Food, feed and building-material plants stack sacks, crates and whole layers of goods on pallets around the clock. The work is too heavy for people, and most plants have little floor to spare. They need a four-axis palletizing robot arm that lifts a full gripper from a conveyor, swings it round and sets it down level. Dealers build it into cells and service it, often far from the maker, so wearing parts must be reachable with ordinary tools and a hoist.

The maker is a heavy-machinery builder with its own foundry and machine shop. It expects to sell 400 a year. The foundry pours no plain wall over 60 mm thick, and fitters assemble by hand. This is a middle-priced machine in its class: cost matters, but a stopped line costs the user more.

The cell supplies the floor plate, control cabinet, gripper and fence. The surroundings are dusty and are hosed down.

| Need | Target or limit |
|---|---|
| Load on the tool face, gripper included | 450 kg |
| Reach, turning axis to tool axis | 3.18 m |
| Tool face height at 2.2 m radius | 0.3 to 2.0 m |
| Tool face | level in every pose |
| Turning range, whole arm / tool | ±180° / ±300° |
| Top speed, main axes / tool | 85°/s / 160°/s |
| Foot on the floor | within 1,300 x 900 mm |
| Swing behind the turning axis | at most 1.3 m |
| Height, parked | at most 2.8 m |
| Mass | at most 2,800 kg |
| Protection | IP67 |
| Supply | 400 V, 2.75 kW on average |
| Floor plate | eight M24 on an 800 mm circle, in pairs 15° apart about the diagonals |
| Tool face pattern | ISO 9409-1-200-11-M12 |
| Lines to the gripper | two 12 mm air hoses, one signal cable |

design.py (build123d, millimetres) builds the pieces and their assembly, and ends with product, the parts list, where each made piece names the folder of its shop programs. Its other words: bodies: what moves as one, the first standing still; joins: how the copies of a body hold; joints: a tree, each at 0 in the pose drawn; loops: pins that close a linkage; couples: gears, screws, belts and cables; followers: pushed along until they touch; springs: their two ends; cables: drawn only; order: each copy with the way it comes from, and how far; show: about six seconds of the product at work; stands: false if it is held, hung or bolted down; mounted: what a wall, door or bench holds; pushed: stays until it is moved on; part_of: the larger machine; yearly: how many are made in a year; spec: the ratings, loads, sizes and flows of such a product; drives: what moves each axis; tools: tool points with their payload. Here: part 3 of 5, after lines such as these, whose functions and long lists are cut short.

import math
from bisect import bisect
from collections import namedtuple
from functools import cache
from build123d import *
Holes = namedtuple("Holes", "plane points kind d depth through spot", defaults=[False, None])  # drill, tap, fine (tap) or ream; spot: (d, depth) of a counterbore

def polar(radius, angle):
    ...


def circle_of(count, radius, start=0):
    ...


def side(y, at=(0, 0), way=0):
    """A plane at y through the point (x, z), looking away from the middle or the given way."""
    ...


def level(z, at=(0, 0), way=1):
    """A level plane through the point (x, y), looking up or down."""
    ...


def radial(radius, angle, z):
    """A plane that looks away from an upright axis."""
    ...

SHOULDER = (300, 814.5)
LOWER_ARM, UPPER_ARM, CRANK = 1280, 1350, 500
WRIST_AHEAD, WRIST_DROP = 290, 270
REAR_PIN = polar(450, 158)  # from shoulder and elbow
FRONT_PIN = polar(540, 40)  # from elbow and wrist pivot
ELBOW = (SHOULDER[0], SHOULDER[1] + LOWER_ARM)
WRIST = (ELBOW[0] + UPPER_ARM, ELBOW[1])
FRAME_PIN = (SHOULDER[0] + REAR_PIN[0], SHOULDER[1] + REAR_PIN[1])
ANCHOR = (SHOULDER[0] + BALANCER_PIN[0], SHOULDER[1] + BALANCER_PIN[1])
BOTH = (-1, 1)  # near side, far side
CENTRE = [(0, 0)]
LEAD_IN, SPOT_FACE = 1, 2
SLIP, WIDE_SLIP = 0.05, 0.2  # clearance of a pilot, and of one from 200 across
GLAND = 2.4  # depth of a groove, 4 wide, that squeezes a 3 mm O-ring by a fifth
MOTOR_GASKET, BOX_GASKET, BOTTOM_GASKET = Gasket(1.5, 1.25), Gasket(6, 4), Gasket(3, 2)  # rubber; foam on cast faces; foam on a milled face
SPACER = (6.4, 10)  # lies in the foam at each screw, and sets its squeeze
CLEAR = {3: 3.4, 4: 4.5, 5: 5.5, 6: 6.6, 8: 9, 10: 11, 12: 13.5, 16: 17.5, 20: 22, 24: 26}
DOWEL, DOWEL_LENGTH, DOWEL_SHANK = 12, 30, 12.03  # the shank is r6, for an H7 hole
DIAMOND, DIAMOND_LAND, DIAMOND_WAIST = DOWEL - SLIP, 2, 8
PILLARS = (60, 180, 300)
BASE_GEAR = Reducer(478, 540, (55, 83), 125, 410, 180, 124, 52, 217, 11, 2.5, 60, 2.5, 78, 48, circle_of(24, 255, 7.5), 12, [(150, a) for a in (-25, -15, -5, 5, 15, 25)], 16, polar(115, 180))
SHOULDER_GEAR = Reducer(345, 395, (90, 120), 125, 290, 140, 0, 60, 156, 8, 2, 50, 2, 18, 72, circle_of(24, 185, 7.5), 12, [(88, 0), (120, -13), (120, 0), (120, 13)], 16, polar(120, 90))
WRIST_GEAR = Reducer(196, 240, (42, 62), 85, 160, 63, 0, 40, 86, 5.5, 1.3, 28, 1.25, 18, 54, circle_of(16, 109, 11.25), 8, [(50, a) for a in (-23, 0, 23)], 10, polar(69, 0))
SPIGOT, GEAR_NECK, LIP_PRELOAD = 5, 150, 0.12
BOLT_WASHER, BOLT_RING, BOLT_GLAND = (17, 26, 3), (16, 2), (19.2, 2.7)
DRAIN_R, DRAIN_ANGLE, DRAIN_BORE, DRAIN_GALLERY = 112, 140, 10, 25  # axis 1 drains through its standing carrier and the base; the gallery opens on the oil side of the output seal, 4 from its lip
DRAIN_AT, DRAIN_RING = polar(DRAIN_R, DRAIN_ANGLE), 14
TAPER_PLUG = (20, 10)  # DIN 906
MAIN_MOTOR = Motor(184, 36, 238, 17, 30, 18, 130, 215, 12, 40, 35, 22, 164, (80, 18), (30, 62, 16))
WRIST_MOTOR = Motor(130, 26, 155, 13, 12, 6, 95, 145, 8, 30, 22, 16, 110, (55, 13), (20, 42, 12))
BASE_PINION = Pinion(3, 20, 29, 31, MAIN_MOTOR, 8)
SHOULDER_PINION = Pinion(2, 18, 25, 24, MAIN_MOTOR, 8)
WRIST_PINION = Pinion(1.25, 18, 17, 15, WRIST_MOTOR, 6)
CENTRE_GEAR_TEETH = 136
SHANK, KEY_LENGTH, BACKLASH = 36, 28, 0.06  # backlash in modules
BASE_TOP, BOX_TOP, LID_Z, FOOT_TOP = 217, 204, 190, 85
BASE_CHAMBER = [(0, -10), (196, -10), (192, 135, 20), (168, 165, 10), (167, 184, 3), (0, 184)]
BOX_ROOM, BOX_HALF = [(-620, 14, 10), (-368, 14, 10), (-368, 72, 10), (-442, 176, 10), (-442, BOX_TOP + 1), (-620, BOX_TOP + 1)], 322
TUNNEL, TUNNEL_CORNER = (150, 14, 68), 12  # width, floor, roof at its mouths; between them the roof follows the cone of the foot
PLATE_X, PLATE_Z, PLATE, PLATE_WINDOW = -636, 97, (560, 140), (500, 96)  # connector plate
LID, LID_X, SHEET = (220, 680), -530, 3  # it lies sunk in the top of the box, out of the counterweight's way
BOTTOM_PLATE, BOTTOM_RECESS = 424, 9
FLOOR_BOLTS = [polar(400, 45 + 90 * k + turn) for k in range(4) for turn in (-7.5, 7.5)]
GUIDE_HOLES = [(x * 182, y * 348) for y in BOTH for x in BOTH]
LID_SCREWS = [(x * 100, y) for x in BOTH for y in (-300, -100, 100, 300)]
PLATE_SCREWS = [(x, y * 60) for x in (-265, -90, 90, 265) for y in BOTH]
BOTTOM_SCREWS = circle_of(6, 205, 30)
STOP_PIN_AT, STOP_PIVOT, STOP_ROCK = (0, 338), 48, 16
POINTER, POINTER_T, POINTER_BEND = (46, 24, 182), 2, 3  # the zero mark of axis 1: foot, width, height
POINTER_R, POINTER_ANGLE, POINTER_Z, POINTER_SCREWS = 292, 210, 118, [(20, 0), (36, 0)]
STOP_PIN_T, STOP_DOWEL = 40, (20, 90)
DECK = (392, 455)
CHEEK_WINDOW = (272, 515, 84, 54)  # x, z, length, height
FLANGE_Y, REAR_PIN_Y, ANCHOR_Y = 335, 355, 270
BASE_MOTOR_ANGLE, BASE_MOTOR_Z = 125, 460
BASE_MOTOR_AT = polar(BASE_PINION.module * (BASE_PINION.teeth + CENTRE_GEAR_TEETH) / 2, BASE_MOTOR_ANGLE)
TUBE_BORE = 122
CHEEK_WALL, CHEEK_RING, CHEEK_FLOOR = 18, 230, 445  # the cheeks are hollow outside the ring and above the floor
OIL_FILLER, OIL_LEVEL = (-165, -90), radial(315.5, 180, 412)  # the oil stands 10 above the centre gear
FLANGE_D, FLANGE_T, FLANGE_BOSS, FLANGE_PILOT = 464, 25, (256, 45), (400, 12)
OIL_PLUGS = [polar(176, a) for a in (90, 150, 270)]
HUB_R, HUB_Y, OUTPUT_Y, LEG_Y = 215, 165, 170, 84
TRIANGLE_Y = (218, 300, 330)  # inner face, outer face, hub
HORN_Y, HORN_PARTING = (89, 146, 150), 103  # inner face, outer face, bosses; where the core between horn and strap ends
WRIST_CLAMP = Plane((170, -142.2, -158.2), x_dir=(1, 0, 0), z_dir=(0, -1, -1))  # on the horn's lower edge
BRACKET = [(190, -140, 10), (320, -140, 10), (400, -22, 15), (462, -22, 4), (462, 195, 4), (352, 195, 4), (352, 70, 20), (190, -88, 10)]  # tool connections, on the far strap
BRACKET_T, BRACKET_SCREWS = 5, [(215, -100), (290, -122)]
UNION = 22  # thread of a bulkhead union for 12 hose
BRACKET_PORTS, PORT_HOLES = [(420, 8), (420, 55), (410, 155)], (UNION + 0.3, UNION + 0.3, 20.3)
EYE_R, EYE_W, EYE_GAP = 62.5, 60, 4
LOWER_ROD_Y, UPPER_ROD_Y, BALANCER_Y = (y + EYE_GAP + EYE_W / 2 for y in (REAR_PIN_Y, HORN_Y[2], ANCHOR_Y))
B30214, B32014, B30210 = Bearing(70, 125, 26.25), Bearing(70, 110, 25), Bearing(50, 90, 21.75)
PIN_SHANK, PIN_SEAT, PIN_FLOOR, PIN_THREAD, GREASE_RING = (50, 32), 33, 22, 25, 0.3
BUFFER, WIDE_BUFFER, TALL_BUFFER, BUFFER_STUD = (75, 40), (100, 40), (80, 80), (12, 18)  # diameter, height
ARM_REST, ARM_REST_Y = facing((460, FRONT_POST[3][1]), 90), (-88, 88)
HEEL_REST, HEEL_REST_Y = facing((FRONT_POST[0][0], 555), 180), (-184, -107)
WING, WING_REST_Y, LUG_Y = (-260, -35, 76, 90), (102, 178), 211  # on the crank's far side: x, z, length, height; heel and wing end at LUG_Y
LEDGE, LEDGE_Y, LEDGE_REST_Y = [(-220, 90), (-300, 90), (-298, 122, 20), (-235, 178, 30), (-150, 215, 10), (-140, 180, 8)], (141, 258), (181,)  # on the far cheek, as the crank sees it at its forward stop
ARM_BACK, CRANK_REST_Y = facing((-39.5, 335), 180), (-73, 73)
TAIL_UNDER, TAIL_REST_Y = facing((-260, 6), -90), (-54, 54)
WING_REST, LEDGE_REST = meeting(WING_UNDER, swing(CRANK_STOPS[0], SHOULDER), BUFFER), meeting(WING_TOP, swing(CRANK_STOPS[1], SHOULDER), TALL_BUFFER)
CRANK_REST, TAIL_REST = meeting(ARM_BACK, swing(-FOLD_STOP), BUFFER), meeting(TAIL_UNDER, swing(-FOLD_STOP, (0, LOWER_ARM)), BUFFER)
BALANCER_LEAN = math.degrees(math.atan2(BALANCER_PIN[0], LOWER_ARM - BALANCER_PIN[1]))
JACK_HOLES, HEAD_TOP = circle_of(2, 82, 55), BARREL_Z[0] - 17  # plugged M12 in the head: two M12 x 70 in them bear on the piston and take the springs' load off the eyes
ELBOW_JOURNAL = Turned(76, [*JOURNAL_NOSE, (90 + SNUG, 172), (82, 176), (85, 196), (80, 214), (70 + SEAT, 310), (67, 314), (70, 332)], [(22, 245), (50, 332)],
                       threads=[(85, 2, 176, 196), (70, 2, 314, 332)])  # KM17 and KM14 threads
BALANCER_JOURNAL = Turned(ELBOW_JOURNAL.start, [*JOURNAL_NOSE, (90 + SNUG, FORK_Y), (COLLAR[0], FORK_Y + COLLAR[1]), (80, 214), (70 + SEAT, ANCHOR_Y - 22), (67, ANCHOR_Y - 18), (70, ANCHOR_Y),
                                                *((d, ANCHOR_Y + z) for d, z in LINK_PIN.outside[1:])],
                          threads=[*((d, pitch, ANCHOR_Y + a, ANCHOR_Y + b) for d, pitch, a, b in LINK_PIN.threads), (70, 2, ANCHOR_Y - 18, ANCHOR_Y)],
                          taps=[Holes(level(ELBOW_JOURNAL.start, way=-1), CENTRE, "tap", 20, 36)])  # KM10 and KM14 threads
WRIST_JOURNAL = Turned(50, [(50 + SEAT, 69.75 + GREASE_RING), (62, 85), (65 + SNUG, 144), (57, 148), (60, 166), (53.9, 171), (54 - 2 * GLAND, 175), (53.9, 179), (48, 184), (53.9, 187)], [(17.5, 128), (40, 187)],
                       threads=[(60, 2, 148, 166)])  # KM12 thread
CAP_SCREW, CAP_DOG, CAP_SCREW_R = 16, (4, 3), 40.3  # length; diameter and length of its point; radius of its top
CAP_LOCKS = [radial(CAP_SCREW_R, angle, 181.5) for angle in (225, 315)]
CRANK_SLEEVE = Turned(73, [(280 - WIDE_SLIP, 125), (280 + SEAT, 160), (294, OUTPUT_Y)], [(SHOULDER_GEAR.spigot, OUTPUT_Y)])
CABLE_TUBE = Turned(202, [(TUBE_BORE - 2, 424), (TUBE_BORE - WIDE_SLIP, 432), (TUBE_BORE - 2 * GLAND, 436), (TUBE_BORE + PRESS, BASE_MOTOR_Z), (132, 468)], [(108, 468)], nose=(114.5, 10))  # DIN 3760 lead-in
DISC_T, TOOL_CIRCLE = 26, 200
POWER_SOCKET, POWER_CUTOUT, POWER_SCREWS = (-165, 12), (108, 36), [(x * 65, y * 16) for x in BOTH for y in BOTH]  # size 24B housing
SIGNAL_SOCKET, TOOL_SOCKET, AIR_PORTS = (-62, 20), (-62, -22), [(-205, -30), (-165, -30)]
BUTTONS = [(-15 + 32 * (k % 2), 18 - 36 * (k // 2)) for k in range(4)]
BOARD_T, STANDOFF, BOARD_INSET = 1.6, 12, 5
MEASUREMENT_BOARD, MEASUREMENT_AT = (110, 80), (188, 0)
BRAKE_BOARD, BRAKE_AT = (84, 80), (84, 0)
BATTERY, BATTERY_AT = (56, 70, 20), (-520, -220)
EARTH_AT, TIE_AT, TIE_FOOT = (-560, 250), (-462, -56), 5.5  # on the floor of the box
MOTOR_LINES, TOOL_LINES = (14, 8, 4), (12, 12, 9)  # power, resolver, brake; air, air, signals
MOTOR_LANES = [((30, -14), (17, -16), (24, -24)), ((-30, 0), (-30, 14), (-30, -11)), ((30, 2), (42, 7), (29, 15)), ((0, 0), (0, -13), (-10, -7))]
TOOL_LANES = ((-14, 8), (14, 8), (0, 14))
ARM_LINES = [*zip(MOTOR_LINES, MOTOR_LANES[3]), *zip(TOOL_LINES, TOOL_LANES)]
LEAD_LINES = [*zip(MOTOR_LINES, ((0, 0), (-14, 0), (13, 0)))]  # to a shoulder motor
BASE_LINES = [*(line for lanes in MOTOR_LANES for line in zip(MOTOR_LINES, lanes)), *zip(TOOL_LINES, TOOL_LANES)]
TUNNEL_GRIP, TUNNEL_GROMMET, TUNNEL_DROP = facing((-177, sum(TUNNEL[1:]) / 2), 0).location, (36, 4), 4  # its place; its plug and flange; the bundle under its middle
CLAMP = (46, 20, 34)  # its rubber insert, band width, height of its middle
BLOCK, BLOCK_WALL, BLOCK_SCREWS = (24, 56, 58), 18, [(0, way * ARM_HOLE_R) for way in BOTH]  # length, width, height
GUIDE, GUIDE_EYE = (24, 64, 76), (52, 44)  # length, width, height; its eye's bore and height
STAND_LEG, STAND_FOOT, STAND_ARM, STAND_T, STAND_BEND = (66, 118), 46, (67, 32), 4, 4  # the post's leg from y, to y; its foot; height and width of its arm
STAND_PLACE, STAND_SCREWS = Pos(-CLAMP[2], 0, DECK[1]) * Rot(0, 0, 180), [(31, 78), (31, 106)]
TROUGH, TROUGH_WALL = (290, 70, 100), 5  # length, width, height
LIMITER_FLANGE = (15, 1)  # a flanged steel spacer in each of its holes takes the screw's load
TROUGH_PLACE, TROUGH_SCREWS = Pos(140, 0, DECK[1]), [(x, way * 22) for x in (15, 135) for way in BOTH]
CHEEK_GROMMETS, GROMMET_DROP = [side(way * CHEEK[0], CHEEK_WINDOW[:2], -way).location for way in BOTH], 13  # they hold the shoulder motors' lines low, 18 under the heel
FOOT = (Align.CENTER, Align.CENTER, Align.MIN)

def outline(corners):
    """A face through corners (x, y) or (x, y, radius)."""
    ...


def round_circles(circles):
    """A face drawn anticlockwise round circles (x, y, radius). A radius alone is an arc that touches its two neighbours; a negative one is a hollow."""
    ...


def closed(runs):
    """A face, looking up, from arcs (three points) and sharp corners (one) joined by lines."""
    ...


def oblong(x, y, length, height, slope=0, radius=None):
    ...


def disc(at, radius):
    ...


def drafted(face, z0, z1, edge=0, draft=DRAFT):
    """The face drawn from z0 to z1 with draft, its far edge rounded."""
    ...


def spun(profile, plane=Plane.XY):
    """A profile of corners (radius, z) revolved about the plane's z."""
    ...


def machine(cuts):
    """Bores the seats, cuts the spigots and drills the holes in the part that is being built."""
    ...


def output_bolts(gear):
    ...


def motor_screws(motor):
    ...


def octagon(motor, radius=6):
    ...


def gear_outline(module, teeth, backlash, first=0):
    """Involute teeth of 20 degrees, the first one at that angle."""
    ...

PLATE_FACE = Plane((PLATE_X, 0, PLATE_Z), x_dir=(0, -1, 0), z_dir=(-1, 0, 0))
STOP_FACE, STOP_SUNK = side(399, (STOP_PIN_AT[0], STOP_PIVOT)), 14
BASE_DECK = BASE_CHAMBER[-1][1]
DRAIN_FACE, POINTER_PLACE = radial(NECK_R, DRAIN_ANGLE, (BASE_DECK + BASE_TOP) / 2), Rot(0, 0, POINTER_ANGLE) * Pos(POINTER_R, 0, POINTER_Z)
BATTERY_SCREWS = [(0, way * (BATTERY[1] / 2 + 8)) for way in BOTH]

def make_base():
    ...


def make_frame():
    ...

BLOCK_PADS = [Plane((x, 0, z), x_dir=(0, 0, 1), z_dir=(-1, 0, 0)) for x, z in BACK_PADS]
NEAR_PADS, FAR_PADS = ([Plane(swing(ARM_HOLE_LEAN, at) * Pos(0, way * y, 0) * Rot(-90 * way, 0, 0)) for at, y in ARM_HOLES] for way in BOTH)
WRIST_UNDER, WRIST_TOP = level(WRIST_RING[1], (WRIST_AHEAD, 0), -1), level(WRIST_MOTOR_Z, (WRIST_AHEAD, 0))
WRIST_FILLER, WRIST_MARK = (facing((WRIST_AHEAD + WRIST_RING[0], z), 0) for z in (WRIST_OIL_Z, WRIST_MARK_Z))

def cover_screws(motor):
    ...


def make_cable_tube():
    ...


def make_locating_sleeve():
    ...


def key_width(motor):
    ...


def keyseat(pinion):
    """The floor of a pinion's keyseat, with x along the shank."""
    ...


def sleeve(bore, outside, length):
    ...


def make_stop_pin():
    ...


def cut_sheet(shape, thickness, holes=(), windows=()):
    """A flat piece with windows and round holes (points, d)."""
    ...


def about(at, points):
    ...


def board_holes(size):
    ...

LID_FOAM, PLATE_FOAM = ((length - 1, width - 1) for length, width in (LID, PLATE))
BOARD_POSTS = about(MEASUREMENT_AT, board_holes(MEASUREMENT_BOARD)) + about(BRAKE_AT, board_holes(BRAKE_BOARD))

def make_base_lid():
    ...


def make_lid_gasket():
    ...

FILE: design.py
def make_connector_plate():
    holes = [(PLATE_SCREWS, CLEAR[6]), (about(POWER_SOCKET, POWER_SCREWS), CLEAR[4]), ([SIGNAL_SOCKET, TOOL_SOCKET], 20.3), (AIR_PORTS, UNION + 0.3), (BUTTONS, 16.3), (BOARD_POSTS, CLEAR[3])]
    return cut_sheet(oblong(0, 0, *PLATE, radius=6), SHEET, holes, [oblong(*POWER_SOCKET, *POWER_CUTOUT, radius=2)])


def make_plate_gasket():
    return cut_sheet(oblong(0, 0, *PLATE_FOAM, radius=5), BOX_GASKET.free, [(PLATE_SCREWS, SPACER[1])], [oblong(0, 0, *PLATE_WINDOW, radius=6)])


def make_bottom_plate():
    return cut_sheet(disc((0, 0), BOTTOM_PLATE / 2), SHEET, [(BOTTOM_SCREWS, CLEAR[6])])


def make_bottom_gasket():
    return cut_sheet(disc((0, 0), BOTTOM_PLATE / 2), BOTTOM_GASKET.free, [(BOTTOM_SCREWS, SPACER[1]), (CENTRE, 2 * BASE_CHAMBER[1][0])])


def make_motor_gasket(motor=MAIN_MOTOR):
    return cut_sheet(outline(octagon(motor, 10)), MOTOR_GASKET.free, [(cover_screws(motor), CLEAR[5]), (CENTRE, motor.stator)])


def make_wrist_motor_gasket():
    return make_motor_gasket(WRIST_MOTOR)


def make_tool_bracket():
    return cut_sheet(outline(BRACKET), BRACKET_T, [(BRACKET_SCREWS, CLEAR[8]), *(([at], d) for at, d in zip(BRACKET_PORTS, PORT_HOLES))])


def pointer_outline(tip, end):
    """A strip along x that comes to a blunt point at tip."""
    half, shoulder = POINTER[1] / 2, tip + math.copysign(POINTER[1], end - tip)
    return outline([(end, -half), (shoulder, -half), (tip, -1), (tip, 1), (shoulder, half), (end, half)])


def make_zero_pointer():
    foot, width, height = POINTER
    with BuildPart() as pointer:
        with BuildSketch(Plane.XZ):
            add(outline([(0, 0, POINTER_BEND + POINTER_T), (foot, 0), (foot, POINTER_T), (POINTER_T, POINTER_T, POINTER_BEND), (POINTER_T, height), (0, height)]))
        extrude(amount=width / 2, both=True)
        with BuildSketch(Plane((0, 0, 0), x_dir=(0, 0, 1), z_dir=(1, 0, 0))):
            add(pointer_outline(height, 0))
        extrude(amount=foot, mode=Mode.INTERSECT)
        with Locations(*POINTER_SCREWS):
            Hole(CLEAR[6] / 2)
    return pointer.part


def post_outline(arm, end):
    """The harness post's leg along x from its end to its arm, which reaches over the cable tube."""
    (inner, outer), half, tip = STAND_LEG, math.copysign(STAND_ARM[1] / 2, arm - end), -BLOCK[1] / 2 - 2
    return outline([(end, inner), (end, outer), (arm + half, outer, 20), (arm + half, tip, 5), (arm - half, tip, 5), (arm - half, inner, 15)])


def make_harness_post():
    top = STAND_ARM[0] + STAND_ARM[1]
    with BuildPart() as post:
        with BuildSketch(Plane.XZ):
            add(outline([(0, 0, STAND_BEND + STAND_T), (STAND_FOOT, 0), (STAND_FOOT, STAND_T), (STAND_T, STAND_T, STAND_BEND), (STAND_T, top), (0, top)]))
        extrude(amount=STAND_LEG[1], both=True)
        with BuildSketch(Plane((STAND_FOOT, 0, 0), x_dir=(0, 0, 1), z_dir=(-1, 0, 0))):
            add(post_outline(STAND_ARM[0], 0))
            with Locations(*about((STAND_ARM[0], 0), BLOCK_SCREWS)):
                Circle(CLEAR[8] / 2, mode=Mode.SUBTRACT)
        extrude(amount=STAND_FOOT, mode=Mode.INTERSECT)
        with Locations(*STAND_SCREWS):
            Hole(CLEAR[8] / 2)
    return post.part


TROUGH_CUTS = [Holes(level(0, way=-1), TROUGH_SCREWS, "drill", SPACER[1], TROUGH_WALL, True)]


def make_harness_trough():
    length, width, height = TROUGH
    with BuildPart() as trough:
        with BuildSketch(Plane.YZ):
            Rectangle(width, height, align=(Align.CENTER, Align.MIN))
            with Locations((0, TROUGH_WALL)):
                Rectangle(width - 2 * TROUGH_WALL, height, align=(Align.CENTER, Align.MIN), mode=Mode.SUBTRACT)
        extrude(amount=length)
        machine(TROUGH_CUTS)
    return trough.part


def make_measurement_board():
    return cut_sheet(oblong(0, 0, *MEASUREMENT_BOARD, radius=2), BOARD_T, [(board_holes(MEASUREMENT_BOARD), 3.2)])


def make_brake_release_board():
    return cut_sheet(oblong(0, 0, *BRAKE_BOARD, radius=2), BOARD_T, [(board_holes(BRAKE_BOARD), 3.2)])


# ==== Bought: cycloidal reducers
def crank_radius(gear):
    return gear.module * (gear.sun + gear.planet) / 2


def ratio(gear):
    return 1 + gear.pins * gear.planet / gear.sun


def bay(gear):
    """Where the pin ring begins and ends, and the thickness of one of the two discs in it."""
    low, high = round(0.33 * gear.length), round(0.7 * gear.length)
    return low, high, (high - low) / 2 - 1


def case_bore(gear):
    return 2 * gear.pin_r + gear.pin_d + 4


def pillars(gear, room=0):
    """The carrier's three pillars, each drawn round its bolts."""
    radius, outer = CLEAR[gear.bolt_m] / 2 + 3 + room, max(r for r, _ in gear.bolts)
    return [round_circles([(*polar(r, pillar + turn), radius) for r, turn in sorted(gear.bolts, key=lambda bolt: (bolt[0] < outer, bolt[1]))]) for pillar in PILLARS]


def case_seal_z(gear):
    return gear.flange_z[0] - 12 if gear is SHOULDER_GEAR else gear.flange_z[1] + 9


def make_reducer_case(gear):
    (low, high, _), (under, over), top = bay(gear), gear.flange_z, gear.length - 5
    body, root, bore, groove = (gear.body - 2 * SLIP) / 2, gear.body / 2 - GLAND, case_bore(gear) / 2, case_seal_z(gear)
    with BuildPart() as case:
        add(spun([(bore, 8), (body - 1, 8), (body, 9), (body, under), (gear.flange / 2, under), (gear.flange / 2, over), (body, over), (body, top - 1), (body - 1, top),
                  (bore, top), (bore, high), (gear.pin_r, high), (gear.pin_r, low), (bore, low)]))
        add(spun([(root, groove - 2), (body + 1, groove - 2), (body + 1, groove + 2), (root, groove + 2)]), mode=Mode.SUBTRACT)
        with BuildSketch(level(low)), Locations(*circle_of(gear.pins, gear.pin_r, 90 / gear.pins)):
            Circle(gear.pin_d / 2)
        extrude(amount=high - low)
        with BuildSketch(level(under)), Locations(*gear.case_screws):
            Circle(CLEAR[gear.case_m] / 2)
        extrude(amount=over - under, mode=Mode.SUBTRACT)
    return case.part


def make_reducer_carrier(gear):
    (low, high, _), rim, spigot = bay(gear), gear.carrier / 2, (gear.spigot - SLIP) / 2
    with BuildPart() as carrier:
        add(spun([(gear.bore / 2, -SPIGOT), (spigot - 1, -SPIGOT), (spigot, 1 - SPIGOT), (spigot, 0), (rim, 0), (rim, low), (gear.bore / 2, low)]))
        add([drafted(pillar, low, high, draft=0) for pillar in pillars(gear)])
        add(Pos(0, 0, high) * sleeve(gear.bore or 0.5 * crank_radius(gear), gear.carrier, gear.length - high))
        if gear.bore:  # a neck and clip for the centre gear, and a seat for the cable tube's seal
            add([Pos(0, 0, gear.length) * sleeve(gear.bore, GEAR_NECK, 56), Pos(0, 0, gear.length + 50.2) * sleeve(gear.bore, GEAR_NECK + 16, 4)])
            add(drafted(disc((0, 0), 70), -SPIGOT, 12 - SPIGOT, draft=0), mode=Mode.SUBTRACT)
        with BuildSketch(level(10)), Locations(*circle_of(3, crank_radius(gear))):
            Circle(0.3 * gear.cam + 0.03)
        extrude(amount=gear.length, mode=Mode.SUBTRACT)
        if gear is SHOULDER_GEAR:
            machine([Holes(level(gear.length), output_bolts(gear), "drill", gear.bolt_m + 0.5, gear.length, True, BOLT_GLAND)])
        else:
            machine([Holes(level(0, way=-1), output_bolts(gear), "tap", gear.bolt_m, 2 * gear.bolt_m)])
        if gear is BASE_GEAR:  # a gallery leads the oil from both seals to the drain
            machine([Holes(radial(rim, DRAIN_ANGLE, DRAIN_GALLERY), CENTRE, "drill", DRAIN_BORE + 2, rim - gear.bore / 2 + 2, True), Holes(level(0, DRAIN_AT, -1), CENTRE, "drill", DRAIN_BORE, DRAIN_GALLERY)])
        if gear is WRIST_GEAR:  # its drain is reached through the turning disc
            machine([Holes(level(-SPIGOT, way=-1), CENTRE, "fine", TAPER_PLUG[0], low + SPIGOT, True)])
        machine([Holes(level(0, gear.dowel, -1), CENTRE, "ream", DOWEL, 16)])
    return carrier.part


def make_cycloid_disc(gear):
    lobes, rim = gear.pins - 1, []
    for k in range(8 * lobes):
        turn = 360 * k / (8 * lobes)
        pin = Vector(polar(gear.pin_r, turn)) - Vector(polar(gear.throw, gear.pins * turn))
        normal = (Vector(polar(gear.pin_r, turn)) - Vector(polar(gear.throw * gear.pins, gear.pins * turn))).normalized()
        rim.append((pin - normal * (gear.pin_d / 2 + 0.2)).rotate(Axis.Z, 90 / lobes))
    with BuildPart() as wheel:
        with BuildSketch():
            add(closed([[rim[k - 1], rim[k], rim[k + 1]] for k in range(0, len(rim), 2)]))
            Circle(0.5 * crank_radius(gear), mode=Mode.SUBTRACT)
            with Locations(*circle_of(3, crank_radius(gear))):
                Circle(gear.cam / 2 + 0.03, mode=Mode.SUBTRACT)
            add(pillars(gear, gear.throw + 0.6), mode=Mode.SUBTRACT)
        extrude(amount=bay(gear)[2] / 2, both=True)
    return wheel.part


def make_eccentric_shaft(gear):
    low, high, _ = bay(gear)
    with BuildPart() as shaft:
        add(drafted(disc((0, 0), 0.3 * gear.cam), 10.1, gear.length + 3, draft=0))
        add([drafted(disc((way * gear.throw, 0), gear.cam / 2), (low + high) / 2, z, draft=0) for way, z in ((1, low + 0.2), (-1, high - 0.2))])
        with BuildSketch(level(gear.length + 3)):
            add(gear_outline(gear.module, gear.planet, BACKLASH * gear.module, 180 / gear.planet))
        extrude(amount=round(0.145 * gear.length))
    return shaft.part


def make_main_bearing(gear):
    inner, outer, width = gear.carrier / 2, case_bore(gear) / 2, round(0.15 * gear.length)
    low, high = inner + (outer - inner) / 3, outer - (outer - inner) / 3
    with BuildPart() as bearing:
        add(spun([(inner, 0), (low, 0), (low, 2), (high, 2), (high, 0), (outer, 0), (outer, width), (high, width), (high, width - 2), (low, width - 2), (low, width), (inner, width)]))
    return bearing.part


def make_centre_gear():
    gear = BASE_GEAR
    with BuildPart() as wheel:
        with BuildSketch(level(gear.length + 0.2)):
            add(gear_outline(gear.module, gear.sun, BACKLASH * gear.module))
        extrude(amount=24.8)
        with BuildSketch(level(gear.length + 25)):
            add(gear_outline(BASE_PINION.module, CENTRE_GEAR_TEETH, BACKLASH * BASE_PINION.module, BASE_MOTOR_ANGLE + 180 / CENTRE_GEAR_TEETH))
        extrude(amount=25)
        Hole(GEAR_NECK / 2 + 0.03)
    return wheel.part


# ==== Bought: servo motors; z runs from the mounting face to the rear
def motor_stations(motor):
    """Where the winding space begins and ends, where the brake begins, and where the resolver begins."""
    end = round(0.62 * motor.length)
    return motor.front_bearing[1] + 8, end, end + motor.rear_bearing[2], motor.length - 22


def motor_sockets(motor):
    """The mouths of the power and resolver sockets."""
    return [Vector(x, -motor.square / 2 - 26, motor.length - 20) for x in (-8, 16)]


def make_motor_housing(motor):
    start, end, brake, _ = motor_stations(motor)
    seal, front, rear, stator = motor.shaft / 2 + 10, motor.front_bearing[0] / 2, motor.rear_bearing[1] / 2, motor.stator / 2
    with BuildPart() as housing:
        with BuildSketch():
            add(outline(octagon(motor)))
            with Locations(*motor_screws(motor)):
                Circle(motor.screw + 1, mode=Mode.SUBTRACT)
        extrude(amount=motor.length)
        with BuildSketch():
            RectangleRounded(motor.square, motor.square, 14)
        extrude(amount=motor.flange)
        with BuildSketch():
            Circle((motor.pilot - SLIP) / 2)
        extrude(amount=-4)
        for mouth, radius in zip(motor_sockets(motor), (13, 9)):
            with BuildSketch(Plane(mouth, z_dir=(0, 1, 0))):
                Circle(radius)
            extrude(amount=28)
        add(spun([(0, -5), (seal, -5), (seal, 5), (front, 5), (front, start), (stator, start), (stator, end), (rear, end), (rear, brake), (stator, brake), (stator, motor.length), (0, motor.length)]), mode=Mode.SUBTRACT)
        add(sleeve(motor.pilot + 6, motor.pilot + 14, 2.4), mode=Mode.SUBTRACT)
        machine([Holes(level(motor.flange), motor_screws(motor), "drill", CLEAR[motor.screw], motor.flange, True), Holes(level(motor.length), cover_screws(motor), "tap", 5, 13)])
    return housing.part


def make_motor_rotor(motor):
    start, end, _, resolver = motor_stations(motor)
    shaft, magnets, rear, floor = motor.shaft / 2, 0.3 * motor.stator, motor.rear_bearing[0] / 2, SHANK + 2 - motor.nose
    with BuildPart() as rotor:
        add(spun([(motor.shank / 2, -motor.nose), (shaft, -motor.nose), (shaft, start - 3), (shaft + 4, start - 3), (shaft + 4, start + 16), (magnets, start + 16), (magnets, end - 16),
                  (rear + 4, end - 16), (rear + 4, end), (rear, end), (rear, resolver - 1), (8, resolver - 1), (8, motor.length - 2), (0, motor.length - 2), (0, floor), (motor.shank / 2, floor)]))
        with Locations((motor.shank / 2, 0, -motor.nose)):
            Box(key_width(motor), key_width(motor), SHANK, align=FOOT, mode=Mode.SUBTRACT)
        machine([Holes(level(floor, way=-1), CENTRE, "tap", centre_screw(motor), 18)])
    return rotor.part


def centre_screw(motor):
    return (BASE_PINION if motor is MAIN_MOTOR else WRIST_PINION).screw


def make_motor_stator(motor):
    (start, end, *_), bore, back = motor_stations(motor), 0.3 * motor.stator + 1, motor.stator / 2
    with BuildPart() as stator:
        add(spun([(bore, start + 16), (bore + 3, start + 16), (bore + 3, start + 2, 5), (back - 5, start + 2, 5), (back - 5, start + 16), (back, start + 16),
                  (back, end - 16), (back - 5, end - 16), (back - 5, end - 2, 5), (bore + 3, end - 2, 5), (bore + 3, end - 16), (bore, end - 16)]))
    return stator.part


def make_motor_brake(motor):
    *_, brake, resolver = motor_stations(motor)
    return sleeve(motor.rear_bearing[0] + 0.2, motor.stator - 12, resolver - brake)


def make_resolver():
    return sleeve(16.2, 55, 20)


# ==== Bought: bearings and seals
def taper_race(bearing):
    """The outer raceway's radius at its two ends, and its length."""
    section = (bearing.outside - bearing.bore) / 2
    return bearing.outside / 2 - 0.36 * section, bearing.outside / 2 - 0.15 * section, 0.8 * bearing.width


def make_taper_cup(bearing):
    back, front, length = taper_race(bearing)
    with BuildPart() as ring:
        add(spun([(back, 0), (bearing.outside / 2, 0, 1.5), (bearing.outside / 2, length), (front, length)]))
    return ring.part


def make_taper_cone(bearing):
    back, front, length = taper_race(bearing)
    roller, lean = 0.2 * (bearing.outside - bearing.bore), math.degrees(math.atan2(front - back, length))
    across = roller / math.cos(math.radians(lean)) - 0.4
    with BuildPart() as ring:
        add(spun([(bearing.bore / 2, 2), (back - across + 2 * (front - back) / length, 2), (back - across + (front - back) / 0.8, bearing.width), (bearing.bore / 2, bearing.width, 1.5)]))
        with Locations(*[Rot(0, 0, 20 * k + 10) * Pos(back, 0, 0) * Rot(0, lean, 0) * Pos(-roller / 2 - 0.04, 0, 0.1 * bearing.width) for k in range(18)]):
            Cylinder(roller / 2, 0.68 * bearing.width, align=FOOT)
    return ring.part


def make_grease_ring(bearing):
    """Clamped behind the outer ring, with its lip at the face of the inner ring."""
    lip, rim = bearing.bore / 2 + 2.5, bearing.outside / 2 - 0.1
    with BuildPart() as ring:
        add(spun([(lip, 0), (rim, 0), (rim, GREASE_RING), (lip + GREASE_RING, GREASE_RING), (lip + GREASE_RING, 2.25), (lip, 2.25)]))
    return ring.part


def race(bearing, spherical):
    """The radius on which the rolling elements run, and their diameter."""
    section = (bearing.outside - bearing.bore) / 2
    return (bearing.outside + bearing.bore) / 4, (0.46 if spherical else 0.56) * section


def make_outer_ring(bearing, spherical=False):
    pitch, element = race(bearing, spherical)
    with BuildPart() as ring:
        add(Pos(0, 0, -bearing.width / 2) * sleeve(2 * pitch + 0.6 * element, bearing.outside, bearing.width))
        if spherical:
            Sphere(pitch + element / 2 + 0.3, mode=Mode.SUBTRACT)
        else:
            Torus(pitch, element / 2 + 0.05, mode=Mode.SUBTRACT)
    return ring.part

def make_inner_ring(bearing, spherical=False):
    pitch, element = race(bearing, spherical)
    with BuildPart() as ring:
        add(Pos(0, 0, -bearing.width / 2) * sleeve(bearing.bore, 2 * pitch - 0.7 * element, bearing.width))
        if spherical:
            with Locations(*[Rot(0, 0, 24 * k + 12 + 6 * row) * Rot(0, 10 * row, 0) * Pos(pitch, 0, 0) for k in range(15) for row in BOTH]):
                Cylinder(element / 2, 0.34 * bearing.width)
        else:
            with PolarLocations(pitch, round(math.sqrt(2.5 * pitch)), 9):
                Sphere(element / 2, rotation=(0, 90, 0))
    return ring.part


def make_shaft_seal(bore, outside, width, preload=0):
    """preload: how far the free lip stands inside the shaft, as a share of the seal's section."""
    lip, rim = bore / 2, outside / 2
    with BuildPart() as seal:
        add(spun([(lip + 2, 0), (rim, 0), (rim, width), (rim - 2.5, width), (rim - 2.5, 2.5), (lip + 3.5, 2.5), (lip + 3.5, width - 0.5), (lip + 2, width - 0.5), (lip - preload * (rim - lip), 0.7 * width)]))
    return seal.part


def make_o_ring(bore, cord=3):
    with BuildPart() as ring:
        Torus((bore + cord) / 2, cord / 2)
    return ring.part


# ==== Bought: fasteners and fittings
HEAD = {3: (5.5, 2.5), 4: (7, 3), 5: (8.5, 4), 6: (10, 5), 8: (13, 6), 10: (16, 8), 12: (18, 10), 16: (24, 14), 20: (30, 17), 24: (36, 19)}  # ISO 4762: head, socket
LOCK_NUTS = {"KM10": (50, 70, 11, 1.5), "KM12": (60, 80, 11, 2), "KM14": (70, 92, 12, 2), "KM17": (85, 110, 16, 2)}  # DIN 981: thread, outside, width, pitch


def hexagon(flats, z0, z1):
    return drafted(outline(circle_of(6, flats / math.sqrt(3))), z0, z1, draft=0)


def headed(d, length, head, socket, depth):
    """A screw from its head's profile."""
    with BuildPart() as screw:
        add(spun([(0, -length), (d / 2 - 0.6, -length), (d / 2, 0.6 - length), (d / 2, 0), *head]))
        add(hexagon(socket, head[-1][1], head[-1][1] - depth), mode=Mode.SUBTRACT)
    return screw.part


@cache
def make_cap_screw(d, length):
    head, socket = HEAD[d]
    return headed(d, length, [(head / 2, 0), (head / 2, 0.9 * d), (0.44 * head, d), (0, d)], socket, 0.55 * d)


@cache
def make_button_screw(length):
    return headed(6, length, [(5.25, 0), (5.25, 0.5), (4.75, 1.3), (2.4, 3.3), (0, 3.3)], 4, 2)


def make_trough_spacer():
    with BuildPart() as spacer:
        add([sleeve(*SPACER, TROUGH_WALL), Pos(0, 0, TROUGH_WALL) * sleeve(SPACER[0], *LIMITER_FLANGE)])
    return spacer.part


def make_oil_plug():
    return headed(20, 14, [(12.5, 0), (12.5, 4), (0, 4)], 10, 7.5)


def make_taper_plug():
    return headed(*TAPER_PLUG, [(0, 0)], 10, 5)


def make_drain_coupling():
    with BuildPart() as coupling:
        add(spun([(0, -14), (10, -14), (10, 0), (12.5, 0), (12.5, 4), (10, 4), (10, 22), (17, 22, 2), (17, 46, 4), (8, 50), (8, 62, 3), (0, 62)]))
        add(hexagon(24, 4, 14))
    return coupling.part


def make_grease_plug():
    return headed(12, 8, [(0, 0)], 6, 4.5)


def make_pivot_screw():
    return headed(24, 12, [(0, 0)], 12, 7)


def make_cap_set_screw():
    with BuildPart() as screw:
        add(headed(6, CAP_SCREW - CAP_DOG[1], [(0, 0)], 3, 3.5))
        with BuildSketch(level(-CAP_SCREW)):
            Circle(CAP_DOG[0] / 2)
        extrude(amount=CAP_DOG[1])
    return screw.part


def make_nut(d, flats, height):
    with BuildPart() as nut:
        add(hexagon(flats, 0, height))
        Hole(d / 2)
    return nut.part


def make_lock_nut(size):
    thread, outside, width, _ = LOCK_NUTS[size]
    with BuildPart() as nut:
        add(spun([(thread / 2, 0), (outside / 2 - 4.5, 0), (outside / 2, 2.5), (outside / 2, width), (thread / 2, width)]))
        with PolarLocations(outside / 2, 4, 45):
            Box(6, 7, width, align=FOOT, mode=Mode.SUBTRACT)
    return nut.part


@cache
def make_pin(d, length, end=0.1):
    """A dowel pin from z = 0 upward, or with a negative length a threaded rod."""
    nose = math.copysign(end * d, length)
    with BuildPart() as pin:
        add(spun([(0, 0), (d / 2 - end * d, 0), (d / 2, nose), (d / 2, length - nose), (d / 2 - end * d, length), (0, length)]))
    return pin.part


def make_diamond_pin():
    """Round below z = 0, where it is pressed in; above, it is relieved along x and bears on two lands."""
    half = DOWEL_LENGTH / 2
    with BuildPart() as pin:
        add(Pos(0, 0, -half) * make_pin(DOWEL_SHANK, DOWEL_LENGTH))
        with BuildSketch(mode=Mode.PRIVATE) as head:
            Polygon(*((way * x / 2, way * y / 2) for way in BOTH for x, y in ((DIAMOND_LAND, -DOWEL), (DIAMOND_WAIST, 0), (DIAMOND_LAND, DOWEL))), align=None)
            Circle(DIAMOND / 2, mode=Mode.INTERSECT)
        with BuildSketch():
            Circle(DOWEL)
            add(head.sketch, mode=Mode.SUBTRACT)
        extrude(amount=half, mode=Mode.SUBTRACT)
    return pin.part


def make_pull_dowel():
    with BuildPart() as dowel:
        add(make_pin(*STOP_DOWEL))
        machine([Holes(level(STOP_DOWEL[1]), CENTRE, "tap", 10, 18)])
    return dowel.part


def make_buffer(buffer=BUFFER):
    radius, height, stud, length = buffer[0] / 2, buffer[1], BUFFER_STUD[0] / 2, BUFFER_STUD[1]
    with BuildPart() as buffer:
        add(spun([(0, -length), (stud, -length), (stud, 0), (radius, 0), (radius - 1, height, 5), (0, height)]))
    return buffer.part


def make_grommet():
    rim = CABLE_TUBE.inside[0][0] / 2
    with BuildPart() as grommet:
        ribs = [corner for z in (-24, -10) for corner in ((rim - 3, z - 3), (rim + 0.7, z - 1), (rim + 0.7, z + 1), (rim - 3, z + 3))]
        add(spun([(0, -30), (rim - 3, -30), *ribs, (rim - 3, 0), (rim + 8, 0), (rim + 8, 5, 2), (0, 5)]))
        for sizes, lanes in (*((MOTOR_LINES, lanes) for lanes in MOTOR_LANES), (TOOL_LINES, TOOL_LANES)):
            for d, lane in zip(sizes, lanes):
                with Locations(lane[::-1]):
                    Hole(d / 2)
    return grommet.part


def make_tunnel_grommet():
    (width, floor, roof), (plug, flange) = TUNNEL, TUNNEL_GROMMET
    with BuildPart() as grommet:
        for grow, z, thick in ((8, 0, flange), (-3, -plug, plug), (2, -23, 3), (2, -31, 3)):  # flange, plug, two ribs
            with BuildSketch(level(z)):
                RectangleRounded(width + grow, roof - floor + grow, TUNNEL_CORNER + grow / 2)
            extrude(amount=thick)
        for d, (u, v) in BASE_LINES:
            with Locations((u, -v - TUNNEL_DROP)):
                Hole(d / 2)
    return grommet.part


def make_cheek_grommet():
    length, height = CHEEK_WINDOW[2:]
    with BuildPart() as grommet:
        for grow, z, thick in ((8, 0, 4), (-2, -CHEEK_WALL, CHEEK_WALL), (1.4, -7, 3), (1.4, -15, 3)):  # flange, plug, two ribs
            with BuildSketch(level(z)):
                SlotOverall(length + grow, height + grow)
            extrude(amount=thick)
        for d, (u, v) in LEAD_LINES:
            with Locations((u, v - GROMMET_DROP)):
                Hole(d / 2)
    return grommet.part


def make_split_ring(bore, outside, width, gap):
    with BuildPart() as ring:
        add(sleeve(bore, outside, width))
        with Locations((outside / 2, 0)):
            Box(outside - bore + 10, gap, width, align=FOOT, mode=Mode.SUBTRACT)
    return ring.part


def make_panel_part(thread, collar, ahead, behind, bore=0):
    """A socket or bulkhead union with a collar on the panel at z = 0 and a thread through it."""
    with BuildPart() as part:
        add(spun([(0, -behind), (thread / 2, -behind), (thread / 2, 0), (collar / 2, 0), (collar / 2, 3), (thread / 2 - 0.5, 3), (thread / 2 - 0.5, ahead), (0, ahead)]))
        if bore:
            Hole(bore / 2)
    return part.part


def make_brake_button():
    """The button lies sunk in its guard, where a knock can't press it."""
    with BuildPart() as button:
        add(spun([(0, -24), (8, -24), (8, 0), (12, 0), (12, 14, 1), (9, 14), (9, 3), (7, 3), (7, 6), (0, 6)]))
    return button.part


def make_power_socket():
    with BuildPart() as socket:
        add(cut_sheet(oblong(0, 0, 140, 43, radius=4), 4, [(POWER_SCREWS, CLEAR[4])]))
        with BuildSketch(level(4)):
            RectangleRounded(120, 43, 4)
            RectangleRounded(112, 35, 2, mode=Mode.SUBTRACT)
        extrude(amount=25)
        with BuildSketch(level(-20)):
            Rectangle(POWER_CUTOUT[0] - 3, POWER_CUTOUT[1] - 4)
        extrude(amount=36)
    return socket.part


def make_battery():
    length, width, height = BATTERY
    with BuildPart() as battery:
        add(cut_sheet(oblong(0, 0, 20, width + 28, radius=5), 3, [(BATTERY_SCREWS, CLEAR[4])]))
        with BuildSketch():
            RectangleRounded(length, width, 5)
        extrude(amount=height)
    return battery.part


def line_ways(lines=ARM_LINES):
    """The holes of a slit rubber insert, each gripping one line."""
    return [Plane.YZ * drafted(disc((-u, CLAMP[2] + v), d / 2), -BLOCK[0], BLOCK[0], draft=0) for d, (u, v) in lines]


def make_harness_clamp(lines=ARM_LINES):
    bore, band, middle = CLAMP
    with BuildPart() as clamp:
        add(spun([(0, -12), (6, -12), (6, 0), (8, 0), (8, middle - bore / 2 - 1), (0, middle - bore / 2 - 1)]))
        with BuildSketch(Plane.YZ), Locations((0, middle)):
            Circle(bore / 2 + 4)
            RectangleRounded(bore + 28, 8, 2)
        extrude(amount=band / 2, both=True)
        add(line_ways(lines), mode=Mode.SUBTRACT)
    return clamp.part


def make_harness_block():
    with BuildPart() as block:
        with BuildSketch(Plane.YZ), Locations((0, BLOCK[2] / 2)):
            RectangleRounded(*BLOCK[1:], 3)
        extrude(amount=BLOCK[0] / 2, both=True)
        add(line_ways(), mode=Mode.SUBTRACT)
        machine([Holes(level(0, way=-1), BLOCK_SCREWS, "tap", 8, 14)])
    return block.part


def make_harness_guide():
    half, radius = GUIDE[0] / 2, GUIDE_EYE[0] / 2
    with BuildPart() as guide:
        with BuildSketch(Plane.YZ), Locations((0, GUIDE[2] / 2)):
            RectangleRounded(*GUIDE[1:], 3)
        extrude(amount=half, both=True)
        add(spun([(0, -half), (radius + 4, -half), (radius - 1.5, 0, 15), (radius + 4, half), (0, half)], Plane((0, 0, GUIDE_EYE[1]), z_dir=(1, 0, 0))), mode=Mode.SUBTRACT)
        machine([Holes(level(0, way=-1), BLOCK_SCREWS, "tap", 8, 13)])
    return guide.part


def make_harness_tie():
    middle = (2.5 - TIE_AT[1], 30.5)
    with BuildPart() as tie:
        add(cut_sheet(oblong(0, 17, 48, 14, 90), TIE_FOOT, [(CENTRE, CLEAR[6])]))
        with BuildSketch(Plane.YZ), Locations(middle):
            RectangleRounded(87, 53, 16)
            RectangleRounded(83, 49, 14, mode=Mode.SUBTRACT)
        extrude(amount=3.8, both=True)
    return tie.part


def make_earth_lug():
    with BuildPart() as lug:
        add(cut_sheet(round_circles([(0, 0, 5), (-10, 0, 2.5)]), 1, [(CENTRE, 5.3)]))
        add(Plane.YZ * Pos(0, 2.9, -15) * sleeve(3.6, 5.6, 8))
    return lug.part


# ==== Places
FLIP = Rot(180, 0, 0)


def up(z):
    return Pos(0, 0, z)


def pivot(point, y=0):
    return Pos(point[0], y, point[1])


def shifted(point, by):
    return point[0] + by[0], point[1] + by[1]


def each(places, piece, z=0, points=CENTRE, turn=Location()):
    """Copies of a piece at every point of a pattern, z above each of the places."""
    return [place * Pos(x, y, z) * turn * piece for place in places for x, y in points]


CRANK_PIN, TAIL_PIN = shifted(SHOULDER, (-CRANK, 0)), shifted(ELBOW, (-CRANK, 0))
TRIANGLE_REAR, TRIANGLE_FRONT, HORN_PIN = shifted(ELBOW, REAR_PIN), shifted(ELBOW, FRONT_PIN), shifted(WRIST, FRONT_PIN)
TOOL = shifted(WRIST, (WRIST_AHEAD, -WRIST_DROP))

# Reducers and motors, in the order of the axes
GEAR_1, GEAR_4 = [up(BASE_TOP)], [pivot(TOOL) * up(DISC_T)]
GEAR_23 = [side(way * OUTPUT_Y, SHOULDER).location for way in BOTH]
FLANGES = [side(way * FLANGE_Y, SHOULDER).location for way in BOTH]
MOTORS = [Pos(*BASE_MOTOR_AT, BASE_MOTOR_Z) * Rot(0, 0, 90), *(flange * up(FLANGE_BOSS[1]) for flange in FLANGES)]
MOTOR_4 = [pivot(WRIST) * WRIST_TOP.location * Rot(0, 0, 90)]
ROTORS = [Pos(*BASE_MOTOR_AT, BASE_MOTOR_Z) * Rot(0, 0, BASE_MOTOR_ANGLE + 180), *MOTORS[1:], pivot(WRIST) * WRIST_TOP.location]
PINIONS = [BASE_PINION, SHOULDER_PINION, SHOULDER_PINION, WRIST_PINION]
PINION_AT = [rotor * up(-p.motor.nose - p.neck - p.width) for rotor, p in zip(ROTORS, PINIONS)]
KEY_AT = [place * keyseat(p).location for place, p in zip(PINION_AT, PINIONS)]

# Pivots, with z pointing outward
ELBOWS, WRISTS = ([side(0, point, way).location for way in BOTH] for point in (ELBOW, WRIST))
CAP_SCREWS = [wrist * lock.location for wrist in WRISTS for lock in CAP_LOCKS]
SHOULDERS = [side(0, SHOULDER, way).location for way in BOTH]
FORKS = [side(0, point, 1).location for point in (CRANK_PIN, TAIL_PIN)]
LINKS = [plane.location for plane in (side(-REAR_PIN_Y, FRAME_PIN), side(-REAR_PIN_Y, TRIANGLE_REAR), side(-TRIANGLE_Y[0], TRIANGLE_FRONT, 1),
                                      side(-HORN_Y[2], HORN_PIN), side(ANCHOR_Y, ANCHOR), side(ANCHOR_Y, ELBOW))]
PINS = LINKS[:-1]  # the last eye sits on the balancer's journal
EYE_MIDDLE = EYE_GAP + EYE_W / 2
EYES = [pivot(FRAME_PIN, -LOWER_ROD_Y) * Rot(0, -90, 0), pivot(TRIANGLE_REAR, -LOWER_ROD_Y) * Rot(0, 90, 0),
        pivot(TRIANGLE_FRONT, -UPPER_ROD_Y) * FLIP, pivot(HORN_PIN, -UPPER_ROD_Y) * Rot(0, 180, 0)]
CYLINDER = pivot(ELBOW, BALANCER_Y) * Rot(0, 180 - BALANCER_LEAN, 0)
HEAD_PLACE = CYLINDER * Rot(0, -90, 0) * FLIP
HEAD_PLUGS = [HEAD_PLACE * Plane.YZ.offset(HEAD_TOP).location * Pos(*at) * FLIP for at in JACK_HOLES]

LID_AT, BOTTOM_AT = Pos(LID_X, 0, LID_Z), up(BOTTOM_RECESS) * FLIP
PLATE_BACK = PLATE_FACE.location * up(BOX_GASKET.fitted)
PLATE_FRONT = PLATE_BACK * up(SHEET)
BATTERY_PLACE, EARTH_PLACE, TIE_PLACE = (Pos(*at, BOX_ROOM[0][1]) for at in (BATTERY_AT, EARTH_AT, TIE_AT))
BRACKET_PLACE = pivot(WRIST, HORN_Y[1] + BRACKET_T) * Rot(90, 0, 0)
TOOL_PORTS = [BRACKET_PLACE * Pos(*at) * FLIP for at in BRACKET_PORTS]
UNIONS = [*(PLATE_FRONT * Pos(*at) for at in AIR_PORTS), *TOOL_PORTS[:2]]
SOCKETS = [PLATE_FRONT * Pos(*SIGNAL_SOCKET), PLATE_FRONT * Pos(*TOOL_SOCKET), TOOL_PORTS[2]]
*BLOCKS, GUIDE_PLACE = [pivot(link) * pad.location * up(-BLOCK_WALL) * FLIP for link, pads in ((SHOULDER, BLOCK_PADS), (ELBOW, FAR_PADS)) for pad in pads]  # x runs with the harness
STAND_BLOCK = STAND_PLACE * up(STAND_ARM[0]) * Rot(0, -90, 0)
CLAMP_PLACE = pivot(WRIST) * WRIST_CLAMP.location
PLUGS = [Pos(*OIL_FILLER, DECK[1] - SPOT_FACE), *(flange * Pos(*at, FLANGE_T - SPOT_FACE) for flange in FLANGES for at in OIL_PLUGS), pivot(WRIST) * WRIST_FILLER.location * up(-3)]
COUPLING_PLACE = PLUGS.pop(3)  # the near flange's lowest port
TAPER_PLUGS = [DRAIN_FACE.location * up(-1), OIL_LEVEL.location * up(-1), GEAR_4[0] * up(-SPIGOT) * FLIP]
BUFFERS = [link * plane.location * Pos(y, 0) for link, plane, places in (
    (Location(), HEEL_REST, HEEL_REST_Y), (Location(), WING_REST, WING_REST_Y), (pivot(SHOULDER), TAIL_REST, TAIL_REST_Y), (pivot(SHOULDER), CRANK_REST, CRANK_REST_Y)) for y in places]
WIDE_BUFFERS, TALL_BUFFERS = ([plane.location * Pos(y, 0) for y in places] for plane, places in ((ARM_REST, ARM_REST_Y), (LEDGE_REST, LEDGE_REST_Y)))
DOWELS = [place * Plane((*gear.dowel, 0), x_dir=(*gear.dowel, 0)).location for place, gear in (  # the relief of each looks at its pilot
    (GEAR_1[0], BASE_GEAR), (GEAR_23[0], SHOULDER_GEAR), (GEAR_23[1], SHOULDER_GEAR), (SHOULDERS[1] * up(CRANK_SLEEVE.start), SHOULDER_GEAR), (GEAR_4[0], WRIST_GEAR))]
ELBOW_TIE, WRIST_TIE, FLOOR_GRIP = 380, 300, FOOT_TOP - SPOT_FACE + 4
NUT_SEAT = ELBOWS[0] * up(ELBOW_JOURNAL.inside[0][1])
JOURNAL_ENDS = [elbow * up(journal.threads[1][2]) for elbow, journal in zip(ELBOWS, (ELBOW_JOURNAL, BALANCER_JOURNAL))]
ELBOW_CUP, WRIST_CUP = ELBOW_JOURNAL.outside[0][1] - B30214.width, WRIST_JOURNAL.outside[0][1] - B30210.width


def discs(places, gear):
    (low, high, thick), wheel = bay(gear), make_cycloid_disc(gear)
    return [place * at * wheel for place in places for at in (Pos(gear.throw, 0, low + 0.5 + thick / 2), Pos(-gear.throw, 0, high - 0.5 - thick / 2) * FLIP)]


def main_bearings(places, gear):
    (low, high, _), bearing = bay(gear), make_main_bearing(gear)
    return [place * at * bearing for place in places for at in (up(low) * FLIP, up(high))]


def shafts(places, gear):
    return each(places, make_eccentric_shaft(gear), 0, circle_of(3, crank_radius(gear)))


def output_seals(places, gear):
    return each(places, make_shaft_seal(gear.carrier, case_bore(gear), round(0.08 * gear.length), LIP_PRELOAD), 8)


def case_rings(places, gear):
    return each(places, make_o_ring(gear.body - 2 * GLAND), case_seal_z(gear))


def key(motor):
    return cut_sheet(oblong(0, 0, KEY_LENGTH, key_width(motor)), key_width(motor))


if __name__ == "__main__":
    assembly = Compound(children=[
        Location() * make_base(),  # Base-1
        *each([up(FOOT_TOP - SPOT_FACE)], sleeve(25, 44, 4), 0, FLOOR_BOLTS),  # Floor washer
        *each([up(FLOOR_GRIP)], make_cap_screw(24, FLOOR_GRIP), 0, FLOOR_BOLTS),  # Floor bolt
        *each([Location()], make_locating_sleeve(), 0, GUIDE_HOLES[::3]),  # Locating sleeve
        Pos(*STOP_PIN_AT, STOP_PIVOT) * Rot(90, 0, 0) * up(-STOP_PIN_T / 2) * make_stop_pin(),  # Stop pin-1
        STOP_FACE.location * up(-STOP_SUNK - STOP_DOWEL[1]) * make_pull_dowel(),  # Stop pivot-1
        STOP_FACE.location * up(12 - STOP_SUNK) * make_pivot_screw(),  # Pivot screw-1
        POINTER_PLACE * make_zero_pointer(),  # Zero pointer-1
        *each([POINTER_PLACE], make_button_screw(12), POINTER_T, POINTER_SCREWS),  # Pointer screw
        Pos(*DRAIN_AT, BASE_TOP - GLAND / 2) * make_o_ring(DRAIN_RING),  # Drain O-ring-1
        LID_AT * make_lid_gasket(),  # Lid gasket-1
        *each([LID_AT], sleeve(*SPACER, BOX_GASKET.fitted), 0, LID_SCREWS),  # Lid spacer
        LID_AT * up(BOX_GASKET.fitted) * make_base_lid(),  # Base lid-1
        *each([LID_AT], make_button_screw(16), BOX_GASKET.fitted + SHEET, LID_SCREWS),  # Lid screw
        BOTTOM_AT * make_bottom_gasket(),  # Bottom gasket-1
        *each([BOTTOM_AT], sleeve(*SPACER, BOTTOM_GASKET.fitted), 0, BOTTOM_SCREWS),  # Bottom spacer
        BOTTOM_AT * up(BOTTOM_GASKET.fitted) * make_bottom_plate(),  # Bottom plate-1
        *each([BOTTOM_AT], make_button_screw(12), BOTTOM_GASKET.fitted + SHEET, BOTTOM_SCREWS),  # Bottom screw
        PLATE_FACE.location * make_plate_gasket(),  # Plate gasket-1
        *each([PLATE_FACE.location], sleeve(*SPACER, BOX_GASKET.fitted), 0, PLATE_SCREWS),  # Plate spacer
        PLATE_BACK * make_connector_plate(),  # Connector plate-1
        *each([PLATE_FRONT], make_button_screw(16), 0, PLATE_SCREWS),  # Plate screw
        PLATE_FRONT * Pos(*POWER_SOCKET) * make_power_socket(),  # Power socket-1
        *each([PLATE_FRONT], make_cap_screw(4, 12), 4, about(POWER_SOCKET, POWER_SCREWS)),  # Socket screw
        *each([PLATE_BACK], make_nut(4, 7, 3.2), 0, about(POWER_SOCKET, POWER_SCREWS), FLIP),  # Socket nut
        *each(SOCKETS, make_panel_part(20, 27, 20, 14)),  # Signal socket
        *each([s * up(-t) * FLIP for s, t in zip(SOCKETS, (SHEET, SHEET, BRACKET_T))], make_nut(20, 24, 3)),  # Signal socket nut
        *each(UNIONS, make_panel_part(UNION, 28, 16, 16, TOOL_LINES[0])),  # Air union
        *each([u * up(-t) * FLIP for u, t in zip(UNIONS, (SHEET, SHEET, BRACKET_T, BRACKET_T))], make_nut(UNION, 27, 4)),  # Union nut
        *each([PLATE_FRONT], make_brake_button(), 0, BUTTONS),  # Brake button
        *each([PLATE_BACK], make_nut(16, 19, 2.5), 0, BUTTONS, FLIP),  # Button nut
        *each([PLATE_BACK], make_nut(3, 5.5, STANDOFF), 0, BOARD_POSTS, FLIP),  # Standoff
        *each([PLATE_FRONT], make_cap_screw(3, 8), 0, BOARD_POSTS),  # Standoff screw
        PLATE_BACK * Pos(*MEASUREMENT_AT, -STANDOFF) * FLIP * make_measurement_board(),  # Measurement board-1
        PLATE_BACK * Pos(*BRAKE_AT, -STANDOFF) * FLIP * make_brake_release_board(),  # Brake release board-1
        *each([PLATE_BACK], make_cap_screw(3, 6), -STANDOFF - BOARD_T, BOARD_POSTS, FLIP),  # Board screw
        BATTERY_PLACE * make_battery(),  # Battery-1
        *each([BATTERY_PLACE], make_cap_screw(4, 10), 3, BATTERY_SCREWS),  # Battery screw
        EARTH_PLACE * make_earth_lug(),  # Earth lug-1
        EARTH_PLACE * up(1) * make_cap_screw(5, 8),  # Earth screw-1
        TIE_PLACE * make_harness_tie(),  # Harness tie-1
        TIE_PLACE * up(TIE_FOOT) * make_button_screw(12),  # Tie screw-1
        TUNNEL_GRIP * make_tunnel_grommet(),  # Tunnel grommet-1

        *each(GEAR_1, make_reducer_case(BASE_GEAR)),  # Base reducer case
        *each(GEAR_1, make_reducer_carrier(BASE_GEAR)),  # Base reducer carrier
        *shafts(GEAR_1, BASE_GEAR),  # Base eccentric shaft
        *discs(GEAR_1, BASE_GEAR),  # Base cycloid disc
        *main_bearings(GEAR_1, BASE_GEAR),  # Base main bearing
        *output_seals(GEAR_1, BASE_GEAR),  # Base output seal
        *case_rings(GEAR_1, BASE_GEAR),  # Base case O-ring
        *each(GEAR_1, make_centre_gear()),  # Centre gear
        *each(GEAR_1, make_cap_screw(12, 50), BASE_GEAR.flange_z[0], BASE_GEAR.case_screws, FLIP),  # Base case screw
        *each([up(BASE_DECK + SPOT_FACE)], make_cap_screw(16, 60), 0, output_bolts(BASE_GEAR), FLIP),  # Base carrier bolt
        *each(GEAR_1, make_shaft_seal(120, 140, 12, LIP_PRELOAD), -SPIGOT),  # Cable tube seal
        Location() * make_cable_tube(),  # Cable tube-1
        up(CABLE_TUBE.outside[2][1] - 2) * make_o_ring(TUBE_BORE - 2 * GLAND),  # Cable tube O-ring-1
        up(CABLE_TUBE.outside[-1][1]) * make_grommet(),  # Grommet-1
        Location() * make_frame(),  # Frame-1
        *each(PLUGS, make_oil_plug()),  # Oil plug
        *each(TAPER_PLUGS, make_taper_plug()),  # Taper plug
        COUPLING_PLACE * make_drain_coupling(),  # Drain coupling-1
        *each(BUFFERS, make_buffer()),  # Damper
        *each(WIDE_BUFFERS, make_buffer(WIDE_BUFFER)),  # Wide damper
        *each(TALL_BUFFERS, make_buffer(TALL_BUFFER)),  # Tall damper
        *each(DOWELS, make_diamond_pin()),  # Dowel

        *each(GEAR_23, make_reducer_case(SHOULDER_GEAR)),  # Shoulder reducer case
        *each(GEAR_23, make_reducer_carrier(SHOULDER_GEAR)),  # Shoulder reducer carrier
        *shafts(GEAR_23, SHOULDER_GEAR),  # Shoulder eccentric shaft
        *discs(GEAR_23, SHOULDER_GEAR),  # Shoulder cycloid disc
        *main_bearings(GEAR_23, SHOULDER_GEAR),  # Shoulder main bearing
        *output_seals(GEAR_23, SHOULDER_GEAR),  # Shoulder output seal
        *case_rings(GEAR_23, SHOULDER_GEAR),  # Shoulder case O-ring
        *each(GEAR_23, make_cap_screw(12, 50), SHOULDER_GEAR.flange_z[1], SHOULDER_GEAR.case_screws),  # Shoulder case screw
        *each(GEAR_23, make_o_ring(*BOLT_RING), SHOULDER_GEAR.length - BOLT_GLAND[1] / 2, output_bolts(SHOULDER_GEAR)),  # Bolt O-ring
        *each(GEAR_23, sleeve(*BOLT_WASHER), SHOULDER_GEAR.length, output_bolts(SHOULDER_GEAR)),  # Bolt washer
        *each(GEAR_23[:1], make_cap_screw(16, 150), SHOULDER_GEAR.length + BOLT_WASHER[2], output_bolts(SHOULDER_GEAR)),  # Lower arm bolt
        *each(GEAR_23[1:], make_cap_screw(16, 250), SHOULDER_GEAR.length + BOLT_WASHER[2], output_bolts(SHOULDER_GEAR)),  # Crank bolt
